**Kick-off: tracked firefighting robot with mist fan, monitor and blade**

Tunnel brigades want a radio-controlled tracked robot that goes where crews can't. It drives smoke away with a large fan that also carries water mist, throws water from a monitor, and clears debris with a front blade. Our buyer is a fire-vehicle builder, who carries it on his own truck and fits it out for one brigade at a time. Plan for 60 a year.

**Work**
- Fan: at least 90,000 m³/h, aimed from level to 35° up, with 500 L/min of mist at 10 bar.
- Monitor: at least 60 L/s with 12 bar at the inlets, 40° to each side, level to 60° up, jet or wide spray chosen from the handset.
- Blade: push 25 kN, and rise with 500 kg of rubble on it.
- Travel: 4 km/h on the level. Charged hoses pull back with up to 10 kN.
- An hour at full output, then ready for another within ten minutes.

**Fit**
- At most 3.2 m long without the monitor's barrel, 1.8 m wide, and 2.8 m high with the fan level. At most 4,000 kg dry.
- At least 120 mm clear of the ground between the tracks.
- The brigades' hoses end in Storz B couplings (lugs 89 mm apart). We need four inlets, for 12 bar.

**Safety**
- No finger or arm may reach the fan (ISO 13857).
- A lost radio link or any stop button must halt everything.
- With its engine or motors dead, it must be possible to drag the robot out by one line at 27 kN.
- In radiant heat it must wet its own covers and tracks, even without electric power.

**Money**
Works cost €160,000 apiece, and no more than €40,000 for tooling in all. Processes and suppliers are open.

The designer's answer:

**What the numbers ask for**

90,000 m³/h is 25 m³/s, and I aim for 110,000 (30.6 m³/s) to leave room for losses. The blade's 25 kN is the largest push, and a dead machine sees 27 kN on one tow eye. The monitor's recoil follows from its flow: 80 L/s leaving at 45 m/s push back with 3.6 kN. I design for 3.8 kN.

**Power for an hour, then another hour**

The fan needs about 80 kWh an hour. Recharging a battery of that size in ten minutes takes 480 kW, which no tunnel portal offers. A 100 kW diesel refills from a can. The fuel tank holds about 37 L above its dip pipe. At full load the engine burns some 26 L/h, so it runs 1.4 h.

A generator would need inverters and a 65 kW motor in the air stream. Hydraulics need one pump stack on the flywheel for fan, tracks and cylinders, so I take them. The price is a shared engine: the fan draws 82 kW, and the controller must ease it off when the tracks work hard.

**A wide fan that only tilts**

A 900 mm casing with a 500 mm hub leaves 0.44 m². At 25 m³/s the air passes at 57 m/s, with 1,950 Pa of velocity pressure for guard and vanes to waste. A 1,194 mm bore leaves 0.92 m²: 27 m/s and 440 Pa. I take the wide bore and narrow it to 910 mm at the outlet.

A slewing ring could aim the fan sideways, but the tracks already turn the robot on the spot. The ring would add cost and a rotary joint for oil and water. The duct therefore tilts on two pins at the rear of the deck, from −4° to +40°.

Two 63 mm cylinders at 30 bar push with 18.7 kN. Their lever is shortest at 40°, 555 mm, which gives 10.4 kN m. The duct weighs about 610 kg; even with all of it at the cylinders' trunnions, 844 mm out at −4°, it would need 5.1 kN m.

**Eight cast blades**

The impeller takes about 310 N m at 2,000 rpm, which is 65 kW. An 80 cm³ motor gives 335 N m at 280 bar. A bought bearing unit carries the impeller, so the motor's shaft carries torque only.

Each blade is cast in A356 with a conical root, clamped between two bolted hub halves of 6061. A blade of about 2.5 kg at 0.38 m pulls 41 kN. Across the cored neck, less its dowel hole, that is about 20 MPa, and some 60 MPa at the hole's edge. A356-T6 yields near 200 MPa, but fatigue must still be worked out. At 480 blades a year investment casting gives the twist without machining, and one mould serves all.

The inlet guard has 20 mm slots and stands 155 mm from the blades; ISO 13857 asks 120 mm. From the outlet it is 1.3 m to the blades, but someone who leans into an open 910 mm mouth could reach them. A stainless grille, screwed to the mist ring's flange, closes it. Its openings are at most 112 mm wide; up to 120 mm, ISO 13857 asks 850 mm to the blades. The bars cover 9% of the mouth and cost some air, so the flow must be tested with the grille fitted.

**Mist in the air's edge**

Three rows of 64 nozzles at 3 L/min give 576 L/min at 10 bar. They screw into a stainless ring 8 mm thick, inside a 5 mm jacket. At 12 bar the jacket's hoop stress is 1.2 × 473 / 5 = 114 MPa; 304 yields at about 210.

**A monitor whose recoil turns nothing**

With a simple side-mounted barrel, 230 mm off the pan axis, 3.8 kN would twist the pan drive with 870 N m. I lead the water out to the side and back, so that the jet's line crosses both axes. The drives then move only weight: about 15 kg of barrel at 0.45 m and 8 kg of water at the muzzle need 132 N m. A geared motor of 8.3 N m through a 75:1 worm at about 40% efficiency gives 250 N m. The worm locks itself, so no brake is needed.

One swivel design serves both axes. At 12 bar the water pushes it apart with 18.5 kN on its 140 mm seal, hence four-point bearings. The cast bends are welded to turned end pieces. A sleeve that slides 50 mm changes spray to jet.

**Hull, tracks and hoses**

The hull is a box of 10 mm S355 with the track frames welded on. Engine and pumps lie inside, and tanks, batteries and the cylinders' valve block sit in bays over the tracks. A bolted frame with separate skins would carry the same plate twice.

Rubber tracks spare the road and are lighter than steel ones, but they dislike heat. The sprocket moves 14 × 72 mm a turn, so 80 rpm is 4.8 km/h. At 2,400 N m and 160 mm radius, both sides pull 29.9 kN.

Reversing at peak torque puts 18.7 kN in the belt and 32 kN on the idler. The recoil spring is fitted at 33 kN, only 3% more, so its maker must guarantee 32 kN at 420 mm to keep the track tight.

If one outer hose takes the whole 10 kN, the nearer foot of the inlet header sees 19 kN. That is 9.5 kN on each M10 bolt, or 164 MPa; class 8.8 yields at 640.

**A blade that sheds to both sides**

A straight blade carries its heap along; a shallow V, its point 155 mm ahead, sheds it. The arms pivot low. 25 kN on the edge, 250 mm below the pins at full dip, makes 6.3 kN m. 500 kg at the edge makes 4.6 kN m, and the blade itself about 0.9. The one 80 mm cylinder gives 11 kN m.

**Sheet work for sixty a year**

Press tools for the covers would use up the tooling money. Covers, deck, tanks and hull are laser-cut and folded, with welded corners. Casings are rolled, and cones are spun over simple mandrels. Only the fan blades and the monitor's bends need patterns. Engine, pumps, travel drives, cylinders, valves and worm sets are bought.

**Lines across the hinge**

The fan's hoses start from swivels beside the tilt axis and run in one wide bow to the duct. The lamp and sensor leads loop round the back of the axis between clips, so tilting never pulls them tight. The monitor's cable loops outside its joints.

**Stopping, cooling, building**

Two relays in series feed every valve coil. A stop button or the receiver's own contacts drop them without the processor; the pumps centre and the brakes close. A hand pump frees the brakes for towing, but the closed oil loops still hold the tracks: the travel pumps must be ordered with bypass valves. The tow eye carries 27 kN at 26 MPa across its hole, where S355 yields at 345.

Two hand cocks ahead of the electric valves feed six cooling nozzles, 36 L/min in all. They are opened before the robot goes in.

The hull is welded and painted first. Running gear, pipes, engine and tanks follow, then blade and deck. The duct is built on a stand and hoisted on; monitor and side covers come last. With the duct raised, a hatch in the deck opens over the engine. 610 kg can't be left to the cylinders alone above a mechanic, so a steel prop 565 mm long holds the duct up at 40°. It is a rectangular tube, open on one side, that two of the deck's screws hold beside the hatch. The mechanic takes it out while the duct is down, raises the duct, slips the prop over a cylinder's bare rod from the side and closes it with its bolt. There it stands between the barrel and a sleeve that is backed by a collar on the rod. Even with all the weight at the trunnions, 187 mm out at 40°, it carries 2.0 kN.

**Check against the brief**

- Air, 90,000 m³/h: designed for 110,000; to be tested.
- Fan aim: met, −4° to +40°.
- Mist: 576 L/min by the nozzles' rating; to be tested. The DN32 hose runs at 12 m/s and may well lose more than the 2 bar in hand. The loss must be worked out, and hose and feed pipe widened to DN40 or more.
- Monitor flow: about 80 L/s expected; to be tested, as the DN100 main runs at 9 m/s.
- Monitor aim: met, ±45° and −10° to +70°. Jet and spray: to be tested.
- Push, 25 kN: the drives manage it, but the ground must give a grip of about 0.7. To be tested on wet concrete; if it slips, ballast up to 4,000 kg lowers that to 0.64.
- Rubble: met, 5.5 of 11 kN m.
- Speed: met, 4.8 km/h. Hose pull: met, with the fan eased off.
- Running time: about 1.4 h by calculation. Ten-minute refill: to be tested.
- Length 2.86 m, width 1.59 m over the stop button's guard, height 2.47 m: met.
- Mass: met by estimate, about 3,465 kg dry.
- Ground clearance: met, about 140 mm under the raised blade's arms.
- Couplings: met, four Storz B. Their 12 bar isn't shown: the header's wall between its holes needs a sum, then a pressure test.
- Fan guarding: met at the inlet, and at the outlet by the grille 1.3 m from the blades. Stops: provided; to be tested. Towing: 27 kN drags it on locked tracks up to a grip of 0.79, to be tested; to roll, it needs the bypass valves.
- Self-wetting: provided for noses, side covers and tracks; its effect in heat is to be tested. The stern pods and the duct's covers still need nozzles.
- Works cost and tooling: not costed; both need quotes before release. Folded covers, the shared swivel and bought hydraulics serve both.

Weak spots: the fan dips only 4° before its keel meets the deck. The track covers, outside the tracks, hang down to 54 mm above the ground, where rubble can bend them; I must ask the buyer whether to cut them higher. The exhaust leaves below the fan's inlet, so a little is drawn in and blown toward people. That stays open: the tail pipe must be led clear of the inlet. The fairings and other large covers must be deburred by hand.

design.py (build123d, millimetres) builds the pieces and their assembly, and ends with product, the parts list, where each made piece names the folder of its shop programs. Its other words: bodies: what moves as one, the first standing still; joins: how the copies of a body hold; joints: a tree, each at 0 in the pose drawn; stops: copies that meet at the end of a range; loops: pins that close a linkage; couples: gears, screws, belts and cables; springs: their two ends; cables: drawn only; order: each copy with the way it comes from, and how far; show: about six seconds of the product at work; digs: goes into the ground; yearly: how many are made in a year; spec: the ratings, loads, sizes and flows of such a product; drives: what moves each axis; tools: tool points with their payload; unit: two parts of one bought reducer or screw. Part 1 of 8:

FILE: design.py
"""Tracked smoke exhaust and firefighting robot: diesel-hydraulic crawler with a tilting mist fan, a monitor and a V blade.

X points forward from the middle of the ground run, Y to the left, Z up. Plates are sketched in the machine's side or plan
coordinates; of a mirrored pair the left piece is drawn. Of two copies the first is the right one.
"""

import math
from functools import cache

from build123d import *


SIDES = (-1, 1)
X, Y, Z = Vector(1, 0, 0), Vector(0, 1, 0), Vector(0, 0, 1)
PITCH = {3: 0.5, 4: 0.7, 5: 0.8, 6: 1, 8: 1.25, 10: 1.5, 12: 1.75, 16: 2, 20: 2.5, 24: 3}
CLEAR = {3: 3.4, 4: 4.5, 5: 5.5, 6: 6.6, 8: 9, 10: 11, 12: 13.5, 16: 17.5, 20: 22, 24: 25}


def cos(degrees):
    return math.cos(math.radians(degrees))


def sin(degrees):
    return math.sin(math.radians(degrees))


def tan(degrees):
    return math.tan(math.radians(degrees))


def ring(radius, count, start=0):
    """Points evenly spaced on a circle."""
    return [(radius * cos(start + 360 * k / count), radius * sin(start + 360 * k / count)) for k in range(count)]


def round_z(r, angle, z):
    return Vector(r * cos(angle), r * sin(angle), z)


def corners(x, y):
    """The four corners of a rectangle about the origin."""
    return [(a * x, b * y) for a in SIDES for b in SIDES]


def swung(pivot, reach, degrees):
    """A point (x, z) of a link that is raised about its pivot."""
    return pivot[0] + reach[0] * cos(degrees) - reach[1] * sin(degrees), pivot[1] + reach[0] * sin(degrees) + reach[1] * cos(degrees)


# ---------------------------------------------------------------- Hull
DECK_Z, DECK_T, DECK_Y = 1100, 4, 660
DECK_FRONT, DECK_REAR, DECK_BAY_X = 289, -760, -680
HULL_Y, HULL_T = 470, 10  # inside half width
HULL_REAR, HULL_FRONT, BELLY_Z = -960, 850, 200
BELLY_LINE = [(-900, BELLY_Z), (560, BELLY_Z), (HULL_FRONT, 380)]
STERN_KNEE_Z, STERN_TOP = 300, 700
RAIL_Y, RAIL_W, RAIL_T, RAIL_REAR, RAIL_FRONT = 490, 90, 20, -810, 275
RAIL_TOP = DECK_Z - DECK_T
BAY_Z, BAY_T = 594, 8  # floor of the bays over the tracks
RIB_X, RIB_T, RIB_FLANGE = (-610, 222), 8, 22
RIB_WAY, RIB_HOLE = (675, 1010), 30  # the ribs shut the bays but for this cable hole
TOW_EYE, TOW_EYE_Y, TOW_EYE_T, TOW_EYE_R, TOW_HOLE = (-1020, 378), 435, 20, 42, 32  # at the stern, for 4.75 t shackles
CROSS_X, CROSS_W, CROSS_H, CROSS_WALL = (-250, 330), 100, 60, 5
PAD_T = 20
GUSSET_Y, GUSSET_TOP = (-380, -21, 21, 380), 480  # behind the lugs of the blade and its cylinder
POST_THREAD, AXLE_THREAD, KEEPER_THREAD = 16, 28, 20  # depths
BUMPER_Z, BUMPER_H, BUMPER_D, BUMPER_WALL, BUMPER_CAP_T = 602, 120, 60, 6, 4
BUMPER_X, BUMPER_FLAT, BUMPER_END, BUMPER_SWEEP = 1145, 110, 745, 12
BUMPER_TOP = BUMPER_Z + BUMPER_H // 2
TOW_Y = 611
PLATFORM_T, PLATFORM_Y = 12, 210
PLATFORM_TOP = BUMPER_TOP + PLATFORM_T
LUG_T, LUG_HOLES = 10, 68
EYE_H, EYE_W, CHEEK_T, KEEPER_T = 45, 28, 12, 5  # cylinder eyes and their lugs

# ---------------------------------------------------------------- Running gear
TRACK_Y, TRACK_W, TRACK_PITCH, TRACK_LINKS = 605, 230, 72, 60
BELT_T, TREAD_H, GUIDE_H, SQUEEZE = 30, 15, 25, 0.5  # the wheels sink into the rubber
CORD, TEETH = 15, 14  # the track keeps its pitch at the steel cords, this deep in the belt
END_R = round(TEETH * TRACK_PITCH / math.tau - CORD, 1)
WHEEL_Z, SPROCKET_X, IDLER_X = 348, -838, 760  # 4,320 round the wheels at the cords
ROAD_R, ROAD_W, ROAD_X = 80, 150, (-624, -312, 0, 312, 624)
ROAD_Z = TREAD_H + BELT_T + ROAD_R
TOP_ROLLER = (-100, WHEEL_Z + END_R - ROAD_R)
WHEEL_BEARING, WHEEL_SEAL, WHEEL_BORE = (35, 80, 21), (45, 80, 10), 72  # behind a lip seal: 6307 in the road wheels, NJ 307 in the idlers
WHEEL_SLEEVE_L, BEARING_FLOAT = 86, 0.5  # the second bearing stops on the sleeve, short of its shoulder
GROOVE_W, GROOVE_DEPTH = 76, 28  # way for the track's guide lugs
FRAME_W, FRAME_T = 160, 10  # between the two track plates
AXLE_D, AXLE_SHOULDER, AXLE_PLAY = 34.97, WHEEL_SLEEVE_L // 2 + WHEEL_BEARING[2], 0.3  # ground to slide into the bearings; its play in the plates
SPACER_T, AXLE_WASHER = FRAME_W // 2 - AXLE_SHOULDER, (13.5, 44, 4)
BEAM_Z, BEAM_H, BEAM_WALL, BEAM_X = 240, 60, 6, (-600, 560)
SPROCKET_T, TOOTH_R = 25, END_R + 22
SPROCKET_BOLTS, DRIVE_BOLTS = ring(106, 9), ring(95, 8, 22.5)
DRIVE_PILOT, DRIVE_DRUM, DRIVE_FLANGE = 160, 190, 30
SPROCKET_BORE, SPROCKET_CLAMPS = DRIVE_DRUM + 0.1, corners(90, 90)
# At the recoil stop each roller bearing of the idler carries 28 kN (static rating 63), and its axle of tempered 42CrMo4 bends at 230 MPa (yield 750)
IDLER_W, SLEEVE_L, YOKE_T, YOKE_H, YOKE_BACK = 128, 64, 10, 70, 590
# Peak torque in reverse puts 32 kN on the idler; the spring, hot-coiled of 51CrV4 and preset, holds 33 kN as fitted and 51 kN (580 MPa) at the stop
THRUST_T, SPRING_L, SPRING_D, SPRING_WIRE, SPRING_FREE, SPRING_COILS = 20, 420, 150, 30, 485, 9
TENSION_ROD_L = 560  # takes its nut over the free spring, which is then wound down on the bench and stays caged
SPRING_X, RECOIL = YOKE_BACK - THRUST_T - SPRING_L, 35
SEAT_X, SEAT_T, JACK_L, JACK_SOCKET, JACKS = 85, 25, 110, (21, 5), [(0, -50), (0, 50)]  # two jack bolts push the caged spring and set the track's sag
SKIRT_Y, SKIRT_T, TRAY_DEPTH = 736, 3, 13  # 13 clear of the track's edge, which floats by 2
SKIRT_SCREWS, TRAY_SCREW = [(435, 408), (658, 408), (545, 165), (-560, 105), (-600, 440)], (-596, 215)
TRAY_LINE = [(-715, 385), (505, 345), (535, 318), (455, 178), (-715, 178)]
SLOT_X, SLOT_PITCH, SLOT_COUNT, SLOT_Z, SLOT_LEAN = -305, 121, 6, 260, 25

# ---------------------------------------------------------------- Covers
SKIN = 2
SIDE_Y, DOOR_Y, TOP_Y = 750, 772, 702
SHOULDER_Z, SILL_Z, COVER_TOP = 972, 590, RAIL_TOP + SKIN
NOSE_Z, NOSE_Y, BROW_Z = 1065, 214, 826
NOSE_TOP_X, NOSE_X, NOSE_CORNER_Y, NOSE_CORNER_X = 600, 900, 654, 829
BEAD_X, BEAD_Z, BEAD_W, BEAD_SLOPE = (-1008, 674), 690, 44, 20
DOOR_SCREWS_Z, COVER_SCREW_Y = (630, 765), 682
DOOR_LUGS = [(-770, DOOR_SCREWS_Z[0]), (-470, DOOR_SCREWS_Z[1]), (-285, DOOR_SCREWS_Z[0])]
DOOR_SCREWS = DOOR_LUGS + [(RIB_X[1], z) for z in DOOR_SCREWS_Z]
STAY_T, DOOR_LUG_W, DOOR_LUG_BOLTS = 6, 60, [(-16, 745), (16, 745)]
NOSE_LUG, NOSE_TOP_LUG, POD_LUG_X, NOSE_BOSS = (755, 616), (335, 494), -935, (275, 635)
POD_Y, POD_SCREWS = 400, [(-786, 462), (-786, 518)]
POD_SIDE_SCREWS, POD_SLOPE_SCREW = [(POD_LUG_X, 684), (POD_LUG_X, 910), (-969, 863)], (-825, 1054)
LOUVRE_L, LOUVRE_LEAN = 280, 20
SLOPE_LOUVRES = [55 + 54 * k for k in range(5)]  # down the nose
SIDE_LOUVRES = [(505 + 43 * k, 941 - 36 * k) for k in range(5)]
CHEEK_VENT, CHEEK_VENTS = (46, 8), [(706 + 3 * k, 740 - 36 * k) for k in range(3)]  # short slots carry the row on down beside the door
FILLER_WAY = 50  # the deck's notches run on over the return filter, and this far past the filler caps
VENT, VENT_PITCH = (96, 11), (101, 14)  # air slots of nose well and rear grille
BOW_VENT, BOW_VENTS = (110, 24), [(s * (130 + 34 * k), 555) for s in SIDES for k in range(9)]  # air slots behind the bumper
DECK_SCREWS = [(x, s * 510) for s in SIDES for x in (-500, -250, 0, 250)]
HATCH_X, HATCH_Y, HATCH_LAP = (-425, 260), 475, (25, 40)  # over the engine; it lifts off with the duct raised
HATCH_SCREWS = [(x, s * 460) for s in SIDES for x in (-380, -80, 220)]
PROP_L, PROP_TUBE, PROP_BOLT = 565, (80, 60, 4), (21, -250)  # holds the duct at 40 degrees, where a tilt cylinder bares 569 of its rod
PROP_AT, PROP_SCREWS = (-42.5, 516), [(-250, 510), (0, 510)]  # stowed beside the hatch, under two of the deck's screws
WELL_X, WELL_SCREWS_Y, GRILLE_SCREWS_Y = 620, (-150, 150), (-210, 210)
LAMP, CAMERA, AERIAL, BEACON = (575, 400), (505, 570), (530, 680), (-725, 620)
DISPLAY, STOP_BUTTON, KEY_SWITCH = (-628, 872), (-515, 905), (-515, 840)
STERN_STOP_Y, SWITCH_HOLE, STOP_GUARD_T = 600, 22.3, 2  # a further stop button on the back of each pod

# ---------------------------------------------------------------- Blade
BLADE_PIVOT, BLADE_LIFT, BLADE_RANGE = (650, 190), 19, (-4, 21)
BLADE_Y, BLADE_T, BLADE_R, BLADE_SWEEP = 754, 10, 480, 11.6
BLADE_BACK, BLADE_FACE, BLADE_TOP, BLADE_SOLE, BLADE_EDGE, BLADE_CROWN = 645, 707, 75, -146, -187, 20
ARM_Y, ARM_T, BUSH_D = 380, 30, 50
PIN_D, EYE_PIN_D, BLADE_RIB = 39.97, 29.97, (100, 20)  # the rib's depth and thickness
CLAMP_D, ARM_CLAMPS, LUG_CLAMPS = 6.6, [(90, -35), (330, -85)], [(80, 60), (130, 160)]  # holes that hold a plate for boring
BLADE_EYE, BLADE_ANCHOR = (BLADE_BACK - EYE_H, 28), (HULL_FRONT + EYE_H, 425)

# ---------------------------------------------------------------- Duct and fan
HINGE, TILT_RANGE = (-650, 1140), (-4, 40)
DUCT_Z, BORE_R, CASING_T, CONE_T = 1802, 597, 4, 3
FAN_X, CARRIER_X, CONE_X, OUTLET_X = -770, -610, -300, 465
OUTLET_R, FLANGE_R, FLANGE_T = 517, 645, 8
DUCT_BOLTS = ring(625, 24)
INLET_R, INLET_L = 660, 135
GUARD_T, GUARD_Z, GUARD_BAR, GUARD_GAP, GUARD_RINGS, GUARD_SPOKES = 6, 120, 6, 20, 18, 16  # ISO 13857 for 20 mm slots
GUARD_SCREWS, GUARD_TAB, GUARD_PLAY = 6, (24, 20), 1
GUARD_CLAMPS = corners(100, 100)  # holes that hold the guard while its edges are broken
COLLAR_R, COLLAR_X, COLLAR_FRONT = 573, 447, 700
MIST_R, MIST_T, JACKET_R, JACKET_T, MIST_L, MIST_RING_T = 455, 8, 473, 5, 172, 8
MIST_X = OUTLET_X + CONE_T + MIST_RING_T
NOZZLE_ROWS, NOZZLES_A_ROW, NOZZLE_PITCH = (30, 88, 146), 64, 1  # M10 x 1
COLLAR_SCREWS = ring(516, 8, 22.5)
# The outlet's grille: its widest opening fits a slot of 112; up to 120, ISO 13857 asks 850 to the blades
OUTLET_GRILLE_R, OUTLET_GRILLE_T, OUTLET_BAR, OUTLET_GAP, OUTLET_GAPS, OUTLET_SPOKES = 500, 8, 6, 100, 4, 12
OUTLET_SCREWS = ring(490, 8)  # outside the water jacket
FEED_ANGLE, FEED_D, FEED_WALL, FEED_R, FEED_BEND, FEED_FLARE = -130, 42.4, 2.6, 546, 65, 12  # DN32
BLOCK_Y, BLOCK_W, BLOCK_L, BLOCK_H, BLOCK_SLOPE, BLOCK_BOLT = 460, 60, 180, 80, 10, 60
COUNTERBORE, BLOCK_HOLE, LUG_BORE, TRUNNION_D = (28, 22), 18.5, 32, 60  # the blocks find their place in wide holes
HINGE_BEARING, HINGE_BALL, HINGE_COLLAR = (35, 55, 20), (47, 25), 3.5  # GE35: its ball takes up 6 degrees of the weldment's error
HINGE_SEAT, HINGE_RELIEF = (HINGE_BEARING[1] - 0.02, 25), 46  # the seat's diameter and depth, and the bore behind it
HINGE_LUG_T, SADDLE_X, SADDLE_T = 25, (-585, -475), 12
HINGE_LUG_Y = BLOCK_Y - BLOCK_W // 2 - 1 - HINGE_LUG_T / 2
SADDLE_EDGE = [(220, HINGE[1] + 30 - DUCT_Z), (HINGE_LUG_Y - HINGE_LUG_T / 2, HINGE[1] + 70 - DUCT_Z)]  # its lower edge rises toward each lug
RAM_X, RAM_Y = 150, 600
HUB_R, DRUM_T, DRUM_END = 250, 6, -180
VANES, VANE_T, VANE_R, VANE_TURN, VANE_OFFSET = 7, 6, 480, 30, 20  # rolled to take 30 degrees of swirl out of the air
BELL_R, BELL_NECK, BELL_CORNER, BELL_BORE, BELL_LIFT = 57, 10, 4, 2 * BORE_R - 6, 1.9  # the inlet's rounding
BELL_DRAINS = corners(456, 456)
MOTOR_PLATE_T, MOTOR_PILOT, MOTOR_BOLTS = 15, 140.1, ring(90, 4, 45)  # ISO 3019-2 four-bolt flange, pilot 140
MOTOR_CLAMPS = ring(110, 4)
# At 2,000 rpm the fan moves 110,000 m3/h for 310 N m, 65 kW. A blade pulls 41 kN at under 60 MPa; it rings at 277 Hz, above the vanes' 233
BLADES, TIP_GAP, IMPELLER_X, CAMBER, STACK = 8, 4, -690, 0.05, 0.42  # camber and stacking point in chords
AEROFOILS = [(252, 170, 45, 35), (330, 165, 35, 27), (420, 160, 27, 18), (505, 152, 22, 12), (594, 145, 19, 9)]  # radius, chord, pitch, thickness
NECK_R, NECK_Z, BULB_R, BULB_Z, PLATFORM_R = 30, 216, 38, 191, 45  # the blade's root
ROOT_CORE = [(18, BULB_Z), (11, 270), (7, 276), (0, 276)]  # keeps the casting's walls even
DISC_R, DISC_T, RIM_R, RIM_T, DISC_RELIEF = 246, 14, 172, 48, 0.3  # each half of the hub; their rims stand apart and pinch the roots
SOCKET_FILLET, DOWEL_Z, DOWEL = 8, 231, (8, 30)  # the dowel sets the blade's pitch
RIM_BOLTS, BOSS_BOLTS, DISC_CLAMPS = ring(215, BLADES, 180 / BLADES), ring(68, 6), corners(168, 70)
FAN_SHAFT_D, FAN_KEYWAY, BOSS_L, BOSS_PILOT, BOSS_FLANGE = 60, (18, 34.4), 80, 100, (170, 16)
ADAPTOR_L, HUB_WASHER_T, SPLINE_L, SPLINES = 120, 10, 45, 18
TAIL_L, TAIL_LAP, TAIL_SCREWS = 320, 30, 4
FAIRING_R, FAIRING_ROLL, FAIRING_LEAN, FAIRING_X, FAIRING_POST = 650, 55, 3.7, -250, 68
FAIRING_SCREWS = [(-36, -309), (-27, -285), (-17, 151), (35, 130), (-6, 215)]  # degrees round, mm along
KEEL_LEAN, KEEL_L, KEEL_HALF = 2.9, 890, 26
POST_D, CONE_POST_D = 16, 32
TILT_SENSOR = (-330, -555)  # on the front saddle
# Three leads cross the hinge: the right searchlight's, the left one's and the inclinometer's. Each has a P-clip on the deck and one under each saddle
SEARCHLIGHT_LEAD_D, SENSOR_LEAD_D = 5, 6  # fine-stranded, in PUR jackets
P_CLIP_W, P_CLIP_R, P_CLIP_REACH, P_CLIP_T, P_CLIP_THREAD = 12, 7, 18, 1.6, 10  # band, eye, screw to eye, tab, and the depth of its thread in a saddle
P_CLIP_X, P_CLIPS_Y = HINGE[0] + 25, (-352, 352, -312)  # their screws
LEAD_LANES_X, LEAD_LANDING_Y, LEAD_ARCH_Z = (-475, -475, -455), (540, 540, 490), 1150  # from the grommets down onto the deck, and inward behind the hatch
LEAD_LOOP_X, LEAD_RISE_X = HINGE[0] - 40, -420  # the back of their service loops, and where they turn up ahead of the hinge's lugs
FAN_PORTS, FAN_PORT_ANGLE, PORT_D = (-40, 30, -110), 110, 25  # two working lines and the case drain
DRUM_WAYS, DRUM_WAY_D = [(-310, FAN_PORT_ANGLE), (-245, FAN_PORT_ANGLE), (-310, 136)], 48  # x and angle of each line's hole
# Inside the duct the working lines are steel pipe, 25 x 3, stressed to 100 MPa at 280 bar
OIL_PIPE_D, OIL_PIPE_WALL, OIL_PIPE_BEND = 25, 3, 75
MOTOR_PORT_R, PORT_THREAD, STAND_PIPE_R, UNION_L = 85, (27, 2, 16), (375, 320), 50  # the thread's diameter, pitch and length
ELBOW_STUB, ELBOW_MOUTH = 30, (0, 45, 23)  # the two ends of a bulkhead elbow
DECK_PORTS, DECK_PORT_TURN = [(-605, 45), (-605, -30), (-605, 120)], 20  # by the hinge, so that the hoses' ends part by only 45 as the duct tilts

# ---------------------------------------------------------------- Water pipes
MAIN_Z, MAIN_Y, MAIN_D, MAIN_WALL, ELBOW_R = 545, -360, 114.3, 4, 102  # DN100
CROSSOVER_X, VALVE_X, VALVE_L = 715, -620, 260
GRIP_D, GRIP_L, GRIP_GAP = 134, 95, 6  # two grip couplings take up 4 degrees and the gap each; they are tightened last
GRIPS_X = VALVE_X + (VALVE_L + GRIP_GAP) / 2, 200
RELIEF_Y, RELIEF_OUTLET = -220, (70, 0, 62)
BLOW_OFF_R, BLOW_OFF_L, BLOW_OFF_LEAN = 51, 80, 25  # the relief valve blows down and forward, under the belly and away from the crew
SPRAY_TAP_Y, SPRAY_WAY_Z, MANIFOLD_AT, MANIFOLD_HOLE, MANIFOLD_H = 270, 745, (690, 860), 40, 40  # a cock and a manifold for each side's cooling spray
NOSE_SPRAY, DOOR_SPRAY, TRACK_SPRAY = (420, 640), (-150, COVER_SCREW_Y), (820, TRACK_Y)
HEADER_X, HEADER_D, HEADER_Y, HEADER_CAP_T = -1060, 170, 440, 10
INLETS_Y, INLET_D, INLET_END = (-330, -110, 110, 330), 88.9, -1190  # DN80
BRANCH_Y, BRANCH_D, BRANCH_END = -210, 60.3, -920  # DN50
HEADER_FEET_Y, HEADER_FOOT_BOLTS = (-70, 220), [(0, -98), (0, 98)]
HEADER_FOOT_T = HULL_REAR - HEADER_X - HEADER_D // 2
COCK_D, COCK_L, TAP_X, DRAIN_Z = 21.3, 70, -860, 718  # DN15
MONITOR_BOLTS = ring(90, 8, 22.5)  # DN100 PN16
PEDESTAL_BOLTS = [MONITOR_BOLTS[k] for k in (0, 2, 5, 7)]  # a key reaches them through the flange's holes
PIPE_FLANGE_D, PIPE_FLANGE_T, GASKET_T, GASKET_SET = 220, 15, 3, 2.4  # gaskets are squeezed by a fifth

# ---------------------------------------------------------------- Monitor
PAN_X, BASE_Z, PAN_Z, ELEVATION = 1025, 765, 838, 37
PAN_RANGE, ELEVATION_RANGE = (-45, 45), (-10, 70)
SWIVEL_D, SWIVEL_H, SPIGOT_L, SPIGOT_D, WATER_D = 290, 98, 140, 140, 120
SWIVEL_SEAM, SWIVEL_SEAM_DEPTH = (33, 36), 1.5  # a groove sets off the housing's foot
SWIVEL_BEARINGS_Z, SWIVEL_BEARING = (30, SWIVEL_H), (SPIGOT_D, 175, 18)  # the upper one takes the water's 18 kN of thrust
WORM_X, WORM_Z, WORM_RATIO, WORM_MODULE, FLAT_X = -129, 60, 75, 3, -100
WHEEL_PITCH_R = WORM_RATIO * WORM_MODULE / 2
WORM_TIP_R, WHEEL_ROOT_R = -WORM_X - WHEEL_PITCH_R + WORM_MODULE, WHEEL_PITCH_R - 1.2 * WORM_MODULE
CHAMBER_R, COVER_PILOT, COVER_H = 120, 18, 36  # the wheel's tips reach 117; the cover's pilot closes the chamber behind the gasket
COVER_SEAL, WORM_SEAL, CASE_GASKET_T, CASE_GASKET_SET = (150, 170, 10), (20, 35, 7), 0.5, 0.4
PILOT_L, SEAT_FACE_R, SEAT_FLANGE_R, SEAT_FLANGE_T, BEND_FLANGE_L = 12, 94, 113, 16, 20  # the housings are bolted on, and never welded
HOUSING_BOLTS, HOUSING_GRIP = ring(102, 4, 45), 36
CASE_L, CASE_W, CASE_H, CAP_T, BRACKET_T = 230, 60, 70, 8, 5
SWIVEL_SCREWS, COVER_GRIP = [(133 * cos(a), 133 * sin(a)) for a in (-130, -45, 0, 45, 130)], 10
CASE_SCREWS, CAP_SCREWS = corners(91, 28), [(0, -29), (0, 29)]
DRIVER_BOX_AT, DRIVER_BOLTS = (-75, 1085), corners(35, 55)
WAY_D, WAY_WALL, BEND_BAND, BASE_FLANGE_T = 156, 10, 18, 25
CASE_BORE, CASE_WINDOW, WORM_BEARING = 42, (28, 130, 6, 10), (20, 47, 14)  # the worm's tips are 39; window: width, length, radius, floor; 6204
CASE_THREAD, CAP_THREAD, COVER_THREAD = 12, 10, 18  # depths
NOZZLE_BORE, NOZZLE_PIPE_D, NOZZLE_NECK = 104, 110, 45  # a pipe carries the water on inside the foam tube, to a tip just behind its mouth
SPIDER_L, SPIDER_Z, SPIDER_HOLE, SPIDER_HOLES = 44, (12, 32), 25, ring(38, 8)
TIP_L, TIP_THROAT_R, TIP_LIP_R, TIP_RECESS, SPRAY_ANGLE = 48, 36, 39, 44, 35  # the water leaves at this angle to the axis
BAFFLE_R, BAFFLE_STEM, BAFFLE_RIM, BAFFLE_L, BAFFLE_GRIP, BAFFLE_RECESS = 33, 13, 69, 73, 60, 20  # its ring gap is 10 wide, as open as a 50 bore
RISER_R, RISER_Y, BEND_R, BEND_DROP, OUTLET_BEND_R, OUTLET_NECK = 130, 230, 155, 23, 90, 30
WORM_LEAN = 20
BARREL_L, BARREL_D, NOZZLE_L, SLEEVE_FROM, SLEEVE_TO, SLEEVE_D = 840, 150, 240, 370, 500, 162  # along the barrel
PATTERN_FROM, PATTERN_L, PATTERN_R, PATTERN_STROKE = 200, 200, 73, 50  # drawn back, the tube's mouth clears the cone of spray; forward, it gathers it into a jet
ACTUATOR_FOOT, ACTUATOR_EYE, ACTUATOR_R, ACTUATOR_GRIP = (82, 185), (72, 350), 98, 34  # from the barrel's axis, and along it
FERRULE_L, THREAD_D, THREAD_PITCH, THREAD_L = 20, 140, 3, 32
RISER_Z = PAN_Z + SPIGOT_L + RISER_R
ELEVATION_AT = swung((PAN_X, RISER_Z), (2 * BEND_R, 0), -BEND_DROP)

# ---------------------------------------------------------------- Power and electrics
CRANK_Z, BELL_X, MOUNT_Y, MOUNT_H = 515, -330, 240, 50
MOUNT_BOLTS, MOUNT_FLANGE_T, MOUNT_TRAVEL = [(0, -58), (0, 58)], 6, 3  # on its stops the engine's fan moves 8 of the 12.5 to its cowl, and 7 of the 27 to the core
STARTER_STUD, FEED_FUSE_H = (270, 238, 30), 24
PAD_TOP = BELLY_Z + HULL_T + CROSS_H + PAD_T
BELL_D, PUMP_BOLTS, MOUNT_THREAD = 451, ring(428.6 / 2, 12, 15), 18  # SAE 3
COOLER_AT, COOLER_L, COOLER_D, COOLER_H, COOLER_BOLTS, COOLER_WAY = (15, -330), 400, 130, 110, [(0, -85), (0, 85)], (170, -190)
# Coolant and oil give 77 kW to 1.9 m3/s of air. It enters by 0.24 m2 (95 Pa) and leaves by 0.26 m2 (90 Pa); a bulkhead round the core parts cold from hot
RADIATOR_X, RADIATOR_FEET_Y, RADIATOR_STAYS = 520, (-200, 200), [(-325, 915), (325, 915)]
ISOLATOR_H, ISOLATOR_STUD, ISOLATOR_THREAD = 30, 16, 12
BULKHEAD_X, BULKHEAD_T, BULKHEAD_TOP, BULKHEAD_FLANGE = 594, 4, 1058, 42
CORE_Y, CORE_Z, CORE_SEAL = 270, (380, 1020), (15, 6)  # the bulkhead's window, and the sponge strip round it
BULKHEAD_WAYS, SILL_WAY, BULKHEAD_SCREWS = [(-385, 680), (340, 740)], (355, 430), [(620, z) for z in (630, 780, 930)]
CURTAIN_X, CURTAIN_Z, CURTAIN_T, CURTAIN_SCREWS = (368, 590), (622, 682), 3, [(356, 660), (480, 694), (602, 660)]  # rubber closes the slots to the nose bays
# Where the hoses meet the valve block: x, z and diameter
VALVE_PORTS = {"left tilt": [(400, 666, 14), (400, 638, 14)], "right tilt": [(430, 638, 14), (450, 666, 14)], "blade": [(475, 638, 12), (495, 666, 12)], "supply": [(520, 665, 16)], "return": [(560, 650, 28)]}
TANK_X, TANK_Y, TANK_L, TANK_W, TANK_H, TANK_T = -300, 603, 490, 236, 380, 3
FILLER_X, SUCTION_X, SENDER_X, SENDER_H = 30, 140, -200, 30
TANK_PORT_D, TANK_BAFFLE, TANK_BAFFLE_H = 72, [(188, -115), (188, 45), (-150, 45)], 350  # returned oil goes 800 round the baffle to the outlet
OUTLET_Z, TANK_OUTLET_D, HAND_HOLE_Z, HAND_HOLE_D = 42, 48, 205, 110  # in the tanks' front walls
TANK_BOLTS = corners(262, 90)
BATTERY, BATTERY_SIZE, STRAP_ROD_Y, STRAP_T = (-775, 607), (260, 175, 220), 102, 5
BOX_AT, BOX_SIZE, BOX_BOLTS, BOX_BOSS = (470, -630), (280, 190, 80), corners(152, 70), 12
BOARD_SIZE, BOARD_T, BOARD_SCREWS = (180, 120), 1.6, corners(84, 54) + [(0, -54), (0, 54)]
LID_SCREWS = corners(131, 86)
# The board's sockets, and the gland (x, z) that serves each
SOCKETS = {"pumps": (-66, 50), "valves": (-22, 50), "water": (22, 50), "relays": (66, 50), "supply": (-68, -50), "panel": (-22, -50), "radio": (23, -50), "engine": (51, -50), "sensor": (64, -30), "monitor": (70, -50)}
GLANDS = dict(zip(SOCKETS, [(x, 44) for x in range(-66, 67, 44)] + [(x, 66) for x in (*range(-88, 89, 44), 112)]))
INLET_PEGS = [(SOCKETS["supply"][0] + s * 6.17, SOCKETS["supply"][1] - 3) for s in SIDES]  # of the Mega-Fit header
RADIO_H, FUSE_BOX_H, BATTERY_POSTS, FUSE_REACH, STUD_L, LONG_STUD_L = 60, 85, 95, 42, 18, 25
RADIO_AT, UNIT_BOLTS = (730, -610), [(0, -85), (0, 85)]
BATTERY_WAY, BOW_WAY, WELL_WAY, DECK_WAY = (-840, 720), (95, 455), (740, -150), (-400, 590)  # holes for cables and hoses
BATTERY_HOLE, BOW_HOLE, WELL_HOLE, DECK_HOLE = 60, 22, 30, 90
CANISTER_AT, CANISTER_Y, CANISTER_BOLTS = (-560, 900), 330, [(-90, 0), (90, 0)]
TURBO_Y, SILENCER_INLET_X, LAGGING_T = 200, -440, 20  # lagged, the exhaust's skin stays near 140 C
SHIELD_X, SHIELD_Y, SHIELD_Z, SHIELD_T, SHIELD_FLANGE = (-385, 200), 310, (760, 1055), 1.5, 26  # between the exhaust and the oil hoses
SHIELD_SCREWS = [(x, z) for x in (SHIELD_X[0] - 15, SHIELD_X[1] + 15) for z in (785, 945)]
BRAKE_VALVE_AT, BRAKE_VALVE_H, CONTACT_DEPTH = (-560, -290), 70, 45
HAND_PUMP_AT, HAND_PUMP_BOLTS, HAND_PUMP_HOLE = (220, 372), corners(28, 85), 60  # on the stern: with the engine dead it lifts the brakes, or raises duct and blade


# ================================================================ Features that many pieces share
def at(x, y, z, way=Z, across=None):
    """A place whose z axis points along way."""
    way = Vector(way)
    return Plane((x, y, z), x_dir=across or (Y if abs(way.normalized().X) > 0.99 else X - way.normalized() * way.normalized().X), z_dir=way).location


def way(place, axis=Z):
    """Where an axis of a place points."""
    return Vector(Plane(place).from_local_coords(axis)) - place.position


def upright(y, x=0, z=0):
    """The place of a plate that is sketched in side view."""
    return at(x, y, z, -Y, X)


def plate(outline, t, radius=0, plane=Plane.XY, mode=Mode.ADD):
    """A polygon, extruded evenly about its plane."""
    with BuildSketch(plane) as sketch:
        with BuildLine():
            FilletPolyline(*outline, radius=radius, close=True) if radius else Polyline(*outline, close=True)
        make_face()
    extrude(sketch.sketch, amount=t / 2, both=True, mode=mode)


def turned(section, mode=Mode.ADD):
    """A section of (radius, z) points, revolved about Z."""
    with BuildSketch(Plane.XZ) as sketch:
        with BuildLine():
            Polyline(*section, close=True)
        make_face()
    revolve(sketch.sketch, Axis.Z, mode=mode)


def block(xs, ys, zs, radius=0, mode=Mode.ADD):
    """A box between limits, its upright edges rounded."""
    (x0, x1), (y0, y1), (z0, z1) = sorted(xs), sorted(ys), sorted(zs)
    plate([(x0, y0), (x1, y0), (x1, y1), (x0, y1)], z1 - z0, radius, Plane.XY.offset((z0 + z1) / 2), mode)


def rod(d, start, end, mode=Mode.ADD):
    """A cylinder from one point to another."""
    way = Vector(end) - Vector(start)
    add(Solid.make_cylinder(d / 2, way.length, Plane(start, z_dir=way)), mode=mode)


def holes(d, points, plane=Plane.XY, reach=60):
    """Round holes through all that lies within reach of a plane."""
    add([plane.location * Solid.make_cylinder(d / 2, 2 * reach, Plane((x, y, -reach))) for x, y in points], mode=Mode.SUBTRACT)


def tapped(d, depth, points, plane):
    """Blind threads in the face that a plane lies on, drilled three pitches deeper."""
    core, floor = (d - PITCH[d]) / 2, -depth - 3 * PITCH[d]
    section = [(0, 0), (d / 2, 0), (d / 2, -depth), (core, -depth), (core, floor), (0, floor - core * tan(31))]
    hole = Solid.revolve(Face(Wire.make_polygon([(r, 0, z) for r, z in section])), 360, Axis.Z)
    add([plane.location * Pos(x, y) * hole for x, y in points], mode=Mode.SUBTRACT)


def folded(t, panels, out, beside=(), radius=None):
    """Sheet of thickness t under its outer panels. The first panel stays flat and faces out; each later one starts with the
    two corners of the edge on which it is bent. Edges that meet without a bend, here or on a panel beside, are weld seams."""
    radius = radius or t
    panels, beside = ([[Vector(p) for p in panel] for panel in group] for group in (panels, beside))

    def normal(panel):
        return sum((a.cross(b) for a, b in zip(panel, panel[1:] + panel[:1])), Vector()).normalized()

    def edge_of(panel, a, b):
        return next((k for k, p in enumerate(panel) if (p - a).length + (panel[(k + 1) % len(panel)] - b).length < 0.01), None)

    def inward(panel, k):
        return normal(panel).cross(panel[(k + 1) % len(panel)] - panel[k]).normalized()

    if normal(panels[0]).dot(Vector(out)) < 0:
        panels[0].reverse()
    bends = {}
    for i, panel in enumerate(panels[1:], 1):
        if any(edge_of(p, *panel[:2]) is not None for p in panels[:i]):
            panel[:] = panel[1::-1] + panel[:1:-1]
        bends[i] = next((j, k) for j, p in enumerate(panels[:i]) if (k := edge_of(p, panel[1], panel[0])) is not None)
    bent = set(bends.values()) | {(i, 0) for i in bends}

    def setback(i, k):
        panel = panels[i]
        a, b = panel[k], panel[(k + 1) % len(panel)]
        for j, other in enumerate(panels + beside):
            m = next((m for m in (edge_of(other, a, b), edge_of(other, b, a)) if m is not None), None)
            if j != i and m is not None:
                lean, convex = tan(90 - inward(panel, k).get_angle(inward(other, m)) / 2), inward(other, m).dot(normal(panel)) < 0
                return (radius + t * convex) * lean if (i, k) in bent else t * convex * lean + 0.2 * (j < len(panels))
        return 0

    flats = []
    for i, panel in enumerate(panels):
        moves = [(inward(panel, k), setback(i, k)) for k in range(len(panel))]
        flats.append([p + (m * (s - u * m.dot(n)) + n * (u - s * m.dot(n))) / (1 - m.dot(n) ** 2) for p, (m, s), (n, u) in zip(panel, moves[-1:] + moves, moves)])
    solids = [Solid.extrude(Face(Wire.make_polygon(flat)), normal(flat) * -t) for flat in flats]
    for i, (j, k) in bends.items():
        count, up = len(flats[j]), normal(panels[j])
        start, way = flats[j][k], (flats[j][(k + 1) % count] - flats[j][k])
        relief = [t * (any((j, (k + s) % count) == b for b in bent) or (i, (-s) % len(panels[i])) in bent) for s in SIDES]
        low = max(0, (flats[i][1] - start).dot(way.normalized())) + relief[0]
        high = min(way.length, (flats[i][0] - start).dot(way.normalized())) - relief[1]
        a, b = (start + way.normalized() * s for s in (low, high))
        convex = inward(panels[i], 0).dot(up) < 0
        axis = Axis(a + up * (-radius - t if convex else radius), way if convex else -way)
        solids.append(Solid.revolve(Face(Wire.make_polygon([a, b, b - up * t, a - up * t])), up.get_angle(normal(panels[i])), axis))
    add(solids)


def strip(line, y0, y1):
    """The panels of a strip that follows a line of (x, z) points."""
    return [[(a[0], y0, a[1]), (a[0], y1, a[1]), (b[0], y1, b[1]), (b[0], y0, b[1])] for a, b in zip(line, line[1:])]


def rolled(radius, t, edges):
    """Sheet rolled about Z to an inside radius. Each edge of its outline is a list of (degrees, z): two for a line, more for a curve."""

    def outline(r):
        wire = []
        for edge in edges:
            (a, u), (b, v) = edge[0], edge[-1]
            steps = 1 if a == b else 2 if u == v else 8
            points = edge if len(edge) > 2 else [(a + (b - a) * k / steps, u + (v - u) * k / steps) for k in range(steps + 1)]
            points = [Vector(r * cos(angle), r * sin(angle), z) for angle, z in points]
            wire.append(Edge.make_line(*points) if len(points) == 2 else Edge.make_three_point_arc(*points) if len(points) == 3
                        else Edge.make_spline(points, parameters=list(range(len(points)))))
        return wire

    angles, heights = zip(*(p for edge in edges for p in edge))
    section = [(radius, 0, min(heights) - 9), (radius + t, 0, min(heights) - 9), (radius + t, 0, max(heights) + 9), (radius, 0, max(heights) + 9)]
    blank = Solid.revolve(Face(Wire.make_polygon(section)).rotate(Axis.Z, min(angles) - 2), max(angles) - min(angles) + 4, Axis.Z)
    cutter = Shell([Face.make_surface_from_curves(a, b) for a, b in zip(outline(radius - 5), outline(radius + t + 5))])
    add(min(blank.split(cutter, Keep.ALL), key=lambda part: part.bounding_box().size.Z))


def sides_of(points):
    """The straight edges of a closed outline."""
    return [[a, b] for a, b in zip(points, points[1:] + points[:1])]


def shell(radius, t, length, degrees=360):
    """A rolled shell along Z, its seam on +X."""
    with BuildSketch(Plane.XZ) as sketch:
        with Locations((radius, 0)):
            Rectangle(t, length, align=Align.MIN)
    revolve(sketch.sketch, Axis.Z, degrees)


def spun(mandrel, t):
    """Sheet spun over a mandrel line of (radius, z)."""
    with BuildSketch(Plane.XZ) as sketch:
        with BuildLine():
            add(mandrel)
            offset(amount=t, side=Side.RIGHT)
        make_face()
    revolve(sketch.sketch, Axis.Z)


def tube(d, wall, length):
    """Round tube along Z, from 0."""
    with BuildSketch() as sketch:
        Circle(d / 2)
        Circle(d / 2 - wall, mode=Mode.SUBTRACT)
    extrude(sketch.sketch, length)


def box_tube(w, h, wall, length):
    """Rectangular hollow section along Z, about its middle."""
    with BuildSketch() as sketch:
        RectangleRounded(w, h, 2 * wall)
        RectangleRounded(w - 2 * wall, h - 2 * wall, wall, mode=Mode.SUBTRACT)
    extrude(sketch.sketch, length / 2, both=True)


def other_hand(piece):
    """The right-hand piece of a pair."""
    with BuildPart() as part:
        add(mirror(piece, Plane.XZ, mode=Mode.PRIVATE))
    return part.part


def on_side(y):
    """A side view's plane, y from the middle."""
    return Plane((0, y, 0), x_dir=X, z_dir=-Y)


def on_end(x):
    """A front view's plane, x from the middle."""
    return Plane.YZ.offset(x)


# ================================================================ Hull: one weldment of S355
def bumper_face(y):
    """How far forward the bumper's face stands."""
    return BUMPER_X - max(abs(y) - BUMPER_FLAT, 0) * tan(BUMPER_SWEEP)


def make_hull_side():
    (stern, _), (chin, _), (_, bow_z) = BELLY_LINE
    horn, seat = math.floor(bumper_face(HULL_Y + HULL_T) - BUMPER_D / cos(BUMPER_SWEEP)), BUMPER_TOP - BUMPER_H  # the bumper lies on this horn
    lip, top, nose = 10, RAIL_TOP - RAIL_T, NOSE_Z - SKIN - LUG_T
    with BuildPart() as part:
        plate([(stern - lip, BELLY_Z - lip), (chin + lip, BELLY_Z - lip), (HULL_FRONT + lip, bow_z - lip), (HULL_FRONT + lip, 470), (horn + 40, seat - 12), (horn + 40, seat),
               (horn, seat), (horn, SILL_Z - 4), (HULL_FRONT + lip, SILL_Z - 4), (HULL_FRONT + lip, 760), (BULKHEAD_X + BULKHEAD_T, nose), (RAIL_FRONT, nose), (RAIL_FRONT, top), (RAIL_REAR, top),
               (HULL_REAR - lip, 850), (HULL_REAR - lip, STERN_KNEE_Z - lip)], HULL_T)
        for xs, zs in (((-460, -80), (970, 1050)), ((-20, 170), (660, 980)), ((-60, 40), (602, 720)), ((640, 790), (685, 755))):  # hose and cable ways into the bays
            block(xs, zs, (-HULL_T, HULL_T), 30, Mode.SUBTRACT)
        for x in CROSS_X:
            block((x - CROSS_W / 2, x + CROSS_W / 2), (BELLY_Z + HULL_T, BELLY_Z + HULL_T + CROSS_H), (-HULL_T, HULL_T), 9, Mode.SUBTRACT)
        holes(226, [(SPROCKET_X, WHEEL_Z)])
        holes(BATTERY_HOLE, [TOP_ROLLER, BATTERY_WAY])
        holes(10, [(CANISTER_AT[0] + x, CANISTER_AT[1] + z) for x, z in CANISTER_BOLTS])
        block(CURTAIN_X, CURTAIN_Z, (-HULL_T, HULL_T), 8, Mode.SUBTRACT)
        holes(6, SHIELD_SCREWS + CURTAIN_SCREWS)
        holes(8, BULKHEAD_SCREWS)
    return part.part


def make_belly():
    line = [(HULL_REAR, STERN_TOP), (HULL_REAR, STERN_KNEE_Z), *BELLY_LINE, (HULL_FRONT, BUMPER_TOP)]
    with BuildPart() as part:
        folded(HULL_T, strip(line, -HULL_Y, HULL_Y), -X, radius=25)
        for x, y, d in ((HULL_FRONT, 0, MAIN_D), (HULL_REAR, MAIN_Y, MAIN_D), (HULL_REAR, BRANCH_Y, BRANCH_D)):  # the pipes drop into these notches
            with BuildSketch(on_end(x)):
                SlotCenterPoint((y, MAIN_Z + 100), (y, MAIN_Z), d + 6)
            extrude(amount=20, both=True, mode=Mode.SUBTRACT)
        holes(10, [(y, MAIN_Z + z) for y in HEADER_FEET_Y for _, z in HEADER_FOOT_BOLTS], on_end(HULL_REAR))
        holes(6, [(y + 100, STERN_TOP - 20) for y in GRILLE_SCREWS_Y], on_end(HULL_REAR))
        holes(10, [(RADIATOR_X, y) for y in RADIATOR_FEET_Y] + [(COOLER_AT[0], COOLER_AT[1] + y) for _, y in COOLER_BOLTS], Plane.XY.offset(BELLY_Z))
        holes(6, [(BRAKE_VALVE_AT[0] + x, BRAKE_VALVE_AT[1] + y) for x, y in UNIT_BOLTS], Plane.XY.offset(BELLY_Z))
        holes(BOW_HOLE, [COOLER_WAY], Plane.XY.offset(BELLY_Z))  # spent cooling water
        holes(30, [(-700, 0)], Plane.XY.offset(BELLY_Z))  # drain
        holes(80, [(50, 0)], Plane.XY.offset(BELLY_Z))  # under the sump's plug
        holes(BOW_HOLE, [(s * BOW_WAY[0], BOW_WAY[1]) for s in SIDES], on_end(HULL_FRONT))  # blade hoses
        holes(HAND_PUMP_HOLE, [HAND_PUMP_AT], on_end(HULL_REAR), 20)
        holes(8, [(HAND_PUMP_AT[0] + y, HAND_PUMP_AT[1] + z) for z, y in HAND_PUMP_BOLTS], on_end(HULL_REAR), 20)
        with BuildSketch(on_end(HULL_FRONT)):
            with Locations(BOW_VENTS):
                SlotOverall(*BOW_VENT, rotation=90)
        extrude(amount=20, both=True, mode=Mode.SUBTRACT)
    return part.part


def make_cross_tube():
    with BuildPart() as part:
        box_tube(CROSS_W, CROSS_H, CROSS_WALL, 2 * (TRACK_Y - FRAME_W / 2 - FRAME_T))
    return part.part


def make_engine_pad():
    with BuildPart() as part:
        block((-40, 40), (-78, 78), (0, PAD_T), 8)
        holes(12, MOUNT_BOLTS)
    return part.part


def make_tow_eye():
    r, wall = TOW_EYE_R, HULL_REAR - TOW_EYE[0]
    with BuildPart() as part:
        with BuildSketch():
            with BuildLine():
                Polyline((0, r), (wall, 60), (wall, -60), (0, -r))
                ThreePointArc((0, -r), (-r, 0), (0, r))
            make_face()
            Circle(TOW_HOLE / 2, mode=Mode.SUBTRACT)
        extrude(amount=TOW_EYE_T / 2, both=True)
    return part.part


def bulkhead_ways(ways):
    """The window for the radiator's core, and the holes for the water main and the grommets."""
    block((BULKHEAD_X - 1, BULKHEAD_X + BULKHEAD_T + 1), (-CORE_Y, CORE_Y), CORE_Z, mode=Mode.SUBTRACT)
    holes(MAIN_D + 6, [(MAIN_Y, MAIN_Z)], on_end(BULKHEAD_X))
    holes(DECK_HOLE, ways, on_end(BULKHEAD_X))


def make_bulkhead_sill():  # welded in; the water main is laid into its top edge
    faces = BULKHEAD_X, BULKHEAD_X + BULKHEAD_T
    foot = BELLY_Z + (faces[1] - BELLY_LINE[1][0]) * tan(BOW) + HULL_T / cos(BOW)
    with BuildPart() as part:
        block(faces, (-HULL_Y, HULL_Y), (foot, MAIN_Z))
        for y in GUSSET_Y:
            block(faces, (y - CHEEK_T / 2 - 0.5, y + CHEEK_T / 2 + 0.5), (foot, foot + 55), mode=Mode.SUBTRACT)
        bulkhead_ways([SILL_WAY])
    return part.part


def make_bulkhead():  # screwed between the hull's sides; it holds the radiator's top
    wall = [(BULKHEAD_X, y, z) for y, z in ((-HULL_Y, MAIN_Z), (HULL_Y, MAIN_Z), (HULL_Y, BULKHEAD_TOP), (-HULL_Y, BULKHEAD_TOP))]
    edge = BULKHEAD_X + BULKHEAD_FLANGE
    flange = [(BULKHEAD_X, MAIN_Z), (BULKHEAD_X, BULKHEAD_TOP), (edge, BULKHEAD_TOP - 30), (edge, MAIN_Z)]
    with BuildPart() as part:
        folded(BULKHEAD_T, [wall, *([(x, s * HULL_Y, z) for x, z in flange] for s in SIDES)], -X, radius=5)
        bulkhead_ways(BULKHEAD_WAYS)
        holes(CLEAR[10], RADIATOR_STAYS, on_end(BULKHEAD_X))
        holes(CLEAR[8], BULKHEAD_SCREWS, on_side(0), HULL_Y + 1)
    return part.part


def make_core_seal():
    width, t = CORE_SEAL
    with BuildPart() as part:
        block((BULKHEAD_X - t, BULKHEAD_X), (-CORE_Y - width, CORE_Y + width), (CORE_Z[0] - width, CORE_Z[1] + width))
        block((BULKHEAD_X - t, BULKHEAD_X), (-CORE_Y, CORE_Y), CORE_Z, mode=Mode.SUBTRACT)
    return part.part

def curtain(lines):  # the knife cuts by which the lines are laid into their holes are left out
    with BuildPart() as part:
        block((CURTAIN_X[0] - 24, CURTAIN_X[1] + 24), (CURTAIN_Z[0] - 12, CURTAIN_Z[1] + 24), (-CURTAIN_T / 2, CURTAIN_T / 2), 8)
        holes(CLEAR[6], CURTAIN_SCREWS)
        for x, z, d in lines:
            holes(d + 2, [(x, z)])
    return part.part


def make_cable_curtain():
    return curtain([(BOX_AT[0] + x, BAY_Z + z, 8) for x, z in GLANDS.values()])


def make_hose_curtain():
    return curtain(sum(VALVE_PORTS.values(), []))


def make_drive_collar():
    with BuildPart() as part:
        tube(250, 8, TRACK_Y - FRAME_W / 2 - FRAME_T - HULL_Y - HULL_T)
    return part.part


def make_deck_rail():
    with BuildPart() as part:
        block((RAIL_REAR, RAIL_FRONT), (-RAIL_W / 2, RAIL_W / 2), (-RAIL_T, 0))
        holes(16, [(HINGE[0] + s * BLOCK_BOLT, BLOCK_Y - RAIL_Y) for s in SIDES])
        holes(8, [(x, y - RAIL_Y) for x, y in DECK_SCREWS + HATCH_SCREWS + POD_SCREWS if y > 0])
    return part.part


def make_bay_floor():
    inside, outside, nose = HULL_Y + HULL_T, DOOR_Y - SKIN - 2, SIDE_Y - SKIN - 1
    with BuildPart() as part:
        plate([(HULL_REAR, inside), (HULL_FRONT, inside), (HULL_FRONT, 700), (815, nose), (375, nose), (360, outside), (-870, outside), (-885, nose), (HULL_REAR, nose)], BAY_T)
        holes(8, [(TANK_X + x, TANK_Y + y) for x, y in TANK_BOLTS] + [(BATTERY[0], BATTERY[1] + s * STRAP_ROD_Y) for s in SIDES])
        holes(6, [(BOX_AT[0] + x, -BOX_AT[1] + y) for x, y in BOX_BOLTS] + [(RADIO_AT[0] + x, -RADIO_AT[1] + y) for x, y in UNIT_BOLTS])
        holes(6, [(lug + x, y) for lug, _ in DOOR_LUGS for x, y in DOOR_LUG_BOLTS])
        holes(CLEAR[12], [TRACK_SPRAY])
    return part.part


@cache
def make_left_bay_rib():
    inside, outside, tab, top_out, step = HULL_Y + HULL_T, DOOR_Y - SKIN, DECK_Y - 14, TOP_Y - 6, 805
    web, far, rail, low = RIB_FLANGE + RIB_T, 4 - RIB_FLANGE, RAIL_Y + RAIL_W / 2 + 3, RAIL_TOP - RAIL_T - 6
    with BuildPart() as part:
        folded(RIB_T, [[(web, y, z) for y, z in [(inside, BAY_Z), (outside, BAY_Z), (outside, step), (SIDE_Y - 4, step), (SIDE_Y - 4, SHOULDER_Z), (chamfer_y(low) - 4, low), (top_out, low),
                                                 (top_out, RAIL_TOP), (tab, RAIL_TOP), (tab, low), (tab - 10, low), (tab - 10, RAIL_TOP - 2), (rail, RAIL_TOP - 2), (rail, low), (inside, low)]],
                       [(web, outside, BAY_Z), (web, outside, step), (far, outside, step), (far, outside, BAY_Z)],
                       [(web, top_out, RAIL_TOP), (web, tab, RAIL_TOP), (far, tab, RAIL_TOP), (far, top_out, RAIL_TOP)]], X, radius=12)
        holes(RIB_HOLE, [RIB_WAY], on_end(web), 10)
        holes(MANIFOLD_HOLE, [MANIFOLD_AT], on_end(web), 10)
        holes(6, [(MANIFOLD_AT[0] + y, MANIFOLD_AT[1] + z) for y, z in UNIT_BOLTS], on_end(web), 10)
        holes(8, [(0, z) for z in DOOR_SCREWS_Z], on_side(outside), 10)
        holes(8, [(0, COVER_SCREW_Y)], Plane.XY.offset(RAIL_TOP), 10)
    return part.part


def make_right_bay_rib():
    return other_hand(make_left_bay_rib())


def make_cover_lug():
    margin = NOSE_LUG[1] - BAY_Z
    with BuildPart() as part:
        block((-20, 20), (-margin, LUG_HOLES + margin), (-LUG_T, 0), 2)
        holes(8, [(0, 0), (0, LUG_HOLES)])
    return part.part


def make_door_lug():  # screwed on once tank and battery are in
    line = [(DOOR_Y - SKIN, DOOR_SCREWS_Z[1] + 20 - BAY_Z), (DOOR_Y - SKIN, 0), (DOOR_LUG_BOLTS[0][1] - 15, 0)]
    with BuildPart() as part:
        folded(STAY_T, [[(x, y, z) for y, x, z in panel] for panel in strip(line, -DOOR_LUG_W / 2, DOOR_LUG_W / 2)], Y)
        holes(8, [(0, z - BAY_Z) for z in DOOR_SCREWS_Z], on_side(DOOR_Y), 10)
        holes(CLEAR[6], DOOR_LUG_BOLTS, reach=10)
    return part.part


SHOULDER_LEAN = math.degrees(math.atan2(SIDE_Y - TOP_Y, COVER_TOP - SHOULDER_Z))


def on_shoulder(x, z, s):
    """A place on the body's sloping shoulder."""
    return at(x, s * chamfer_y(z), z, (0, s * cos(SHOULDER_LEAN), sin(SHOULDER_LEAN)))


@cache
def make_left_pod_stay():  # behind the screws in the pod's side
    y, knee, slope = SIDE_Y - SKIN, SHOULDER_Z - SKIN * tan(SHOULDER_LEAN / 2), Vector(84, -105 * sin(SHOULDER_LEAN), 105 * cos(SHOULDER_LEAN))
    rear, front = POD_LUG_X - 20, POD_LUG_X + 20
    side = [Vector(x, y, z) for x, z in [(-925, knee), (-874, knee), (front, 900), (front, BAY_Z), (rear, BAY_Z), (rear, 800), (-995, 865)]]
    with BuildPart() as part:
        folded(STAY_T, [side, [*side[:2], side[1] + slope, side[0] + slope]], Y)
        holes(8, POD_SIDE_SCREWS, on_side(y), 10)
        holes(8, [(0, 0)], Plane(on_shoulder(*POD_SLOPE_SCREW, 1)), 10)
    return part.part


def make_right_pod_stay():
    return other_hand(make_left_pod_stay())


def post(d, length):
    """A weld boss, tapped M8 from its free end at z = 0."""
    with BuildPart() as part:
        turned([(0, 0), (d / 2 - 0.5, 0), (d / 2, -0.5), (d / 2, -length), (0, -length)])
        tapped(8, POST_THREAD, [(0, 0)], Plane.XY) if length > 25 else holes(8, [(0, 0)])
    return part.part


def make_nose_post():
    return post(25, NOSE_X - SKIN - HULL_FRONT)


def make_bumper_middle():
    with BuildPart() as part:
        box_tube(BUMPER_D, BUMPER_H, BUMPER_WALL, 4 * BUMPER_FLAT)
        for s in SIDES:
            split(bisect_by=Plane((BUMPER_D / 2, 0, s * BUMPER_FLAT), z_dir=(sin(BUMPER_SWEEP / 2), 0, -s * cos(BUMPER_SWEEP / 2))))
    return part.part


BUMPER_WING, TOW_AT = (round((y - BUMPER_FLAT) / cos(BUMPER_SWEEP)) for y in (BUMPER_END, TOW_Y))


def make_bumper_wing():
    with BuildPart() as part:
        box_tube(BUMPER_D, BUMPER_H, BUMPER_WALL, 2 * BUMPER_WING)
        split(bisect_by=Plane((BUMPER_D / 2, 0, 0), z_dir=(sin(BUMPER_SWEEP / 2), 0, cos(BUMPER_SWEEP / 2))))
        holes(CLEAR[16], [(0, TOW_AT)], on_end(BUMPER_D / 2), 10)  # socket for a lashing eye, with a weld nut behind it
    return part.part


def make_bumper_cap():
    with BuildPart() as part:
        block((-BUMPER_D / 2, BUMPER_D / 2), (-BUMPER_H / 2, BUMPER_H / 2), (0, BUMPER_CAP_T), 2 * BUMPER_WALL)
    return part.part


def make_platform():
    back = HULL_FRONT - 30
    with BuildPart() as part:
        plate([(back, -PLATFORM_Y), (940, -PLATFORM_Y), (BUMPER_X - 12, -BUMPER_FLAT), (BUMPER_X - 12, BUMPER_FLAT), (940, PLATFORM_Y), (back, PLATFORM_Y)], PLATFORM_T, 10)
        with BuildSketch():
            SlotCenterPoint((back, 0), (PAN_X, 0), MAIN_D + 4)
        extrude(amount=PLATFORM_T, both=True, mode=Mode.SUBTRACT)
        holes(10, [(PAN_X + x, y) for x, y in PEDESTAL_BOLTS])
        holes(6, [(HULL_FRONT + 20, y) for y in WELL_SCREWS_Y])
    return part.part


def make_eye_lug():
    with BuildPart() as part:
        with BuildSketch():
            with BuildLine():
                Polyline((30, 0), (40, -EYE_H), (-40, -EYE_H), (-30, 0))
                ThreePointArc((-30, 0), (0, 30), (30, 0))
            make_face()
            Circle(30.3 / 2, mode=Mode.SUBTRACT)
        extrude(amount=CHEEK_T / 2, both=True)
    return part.part
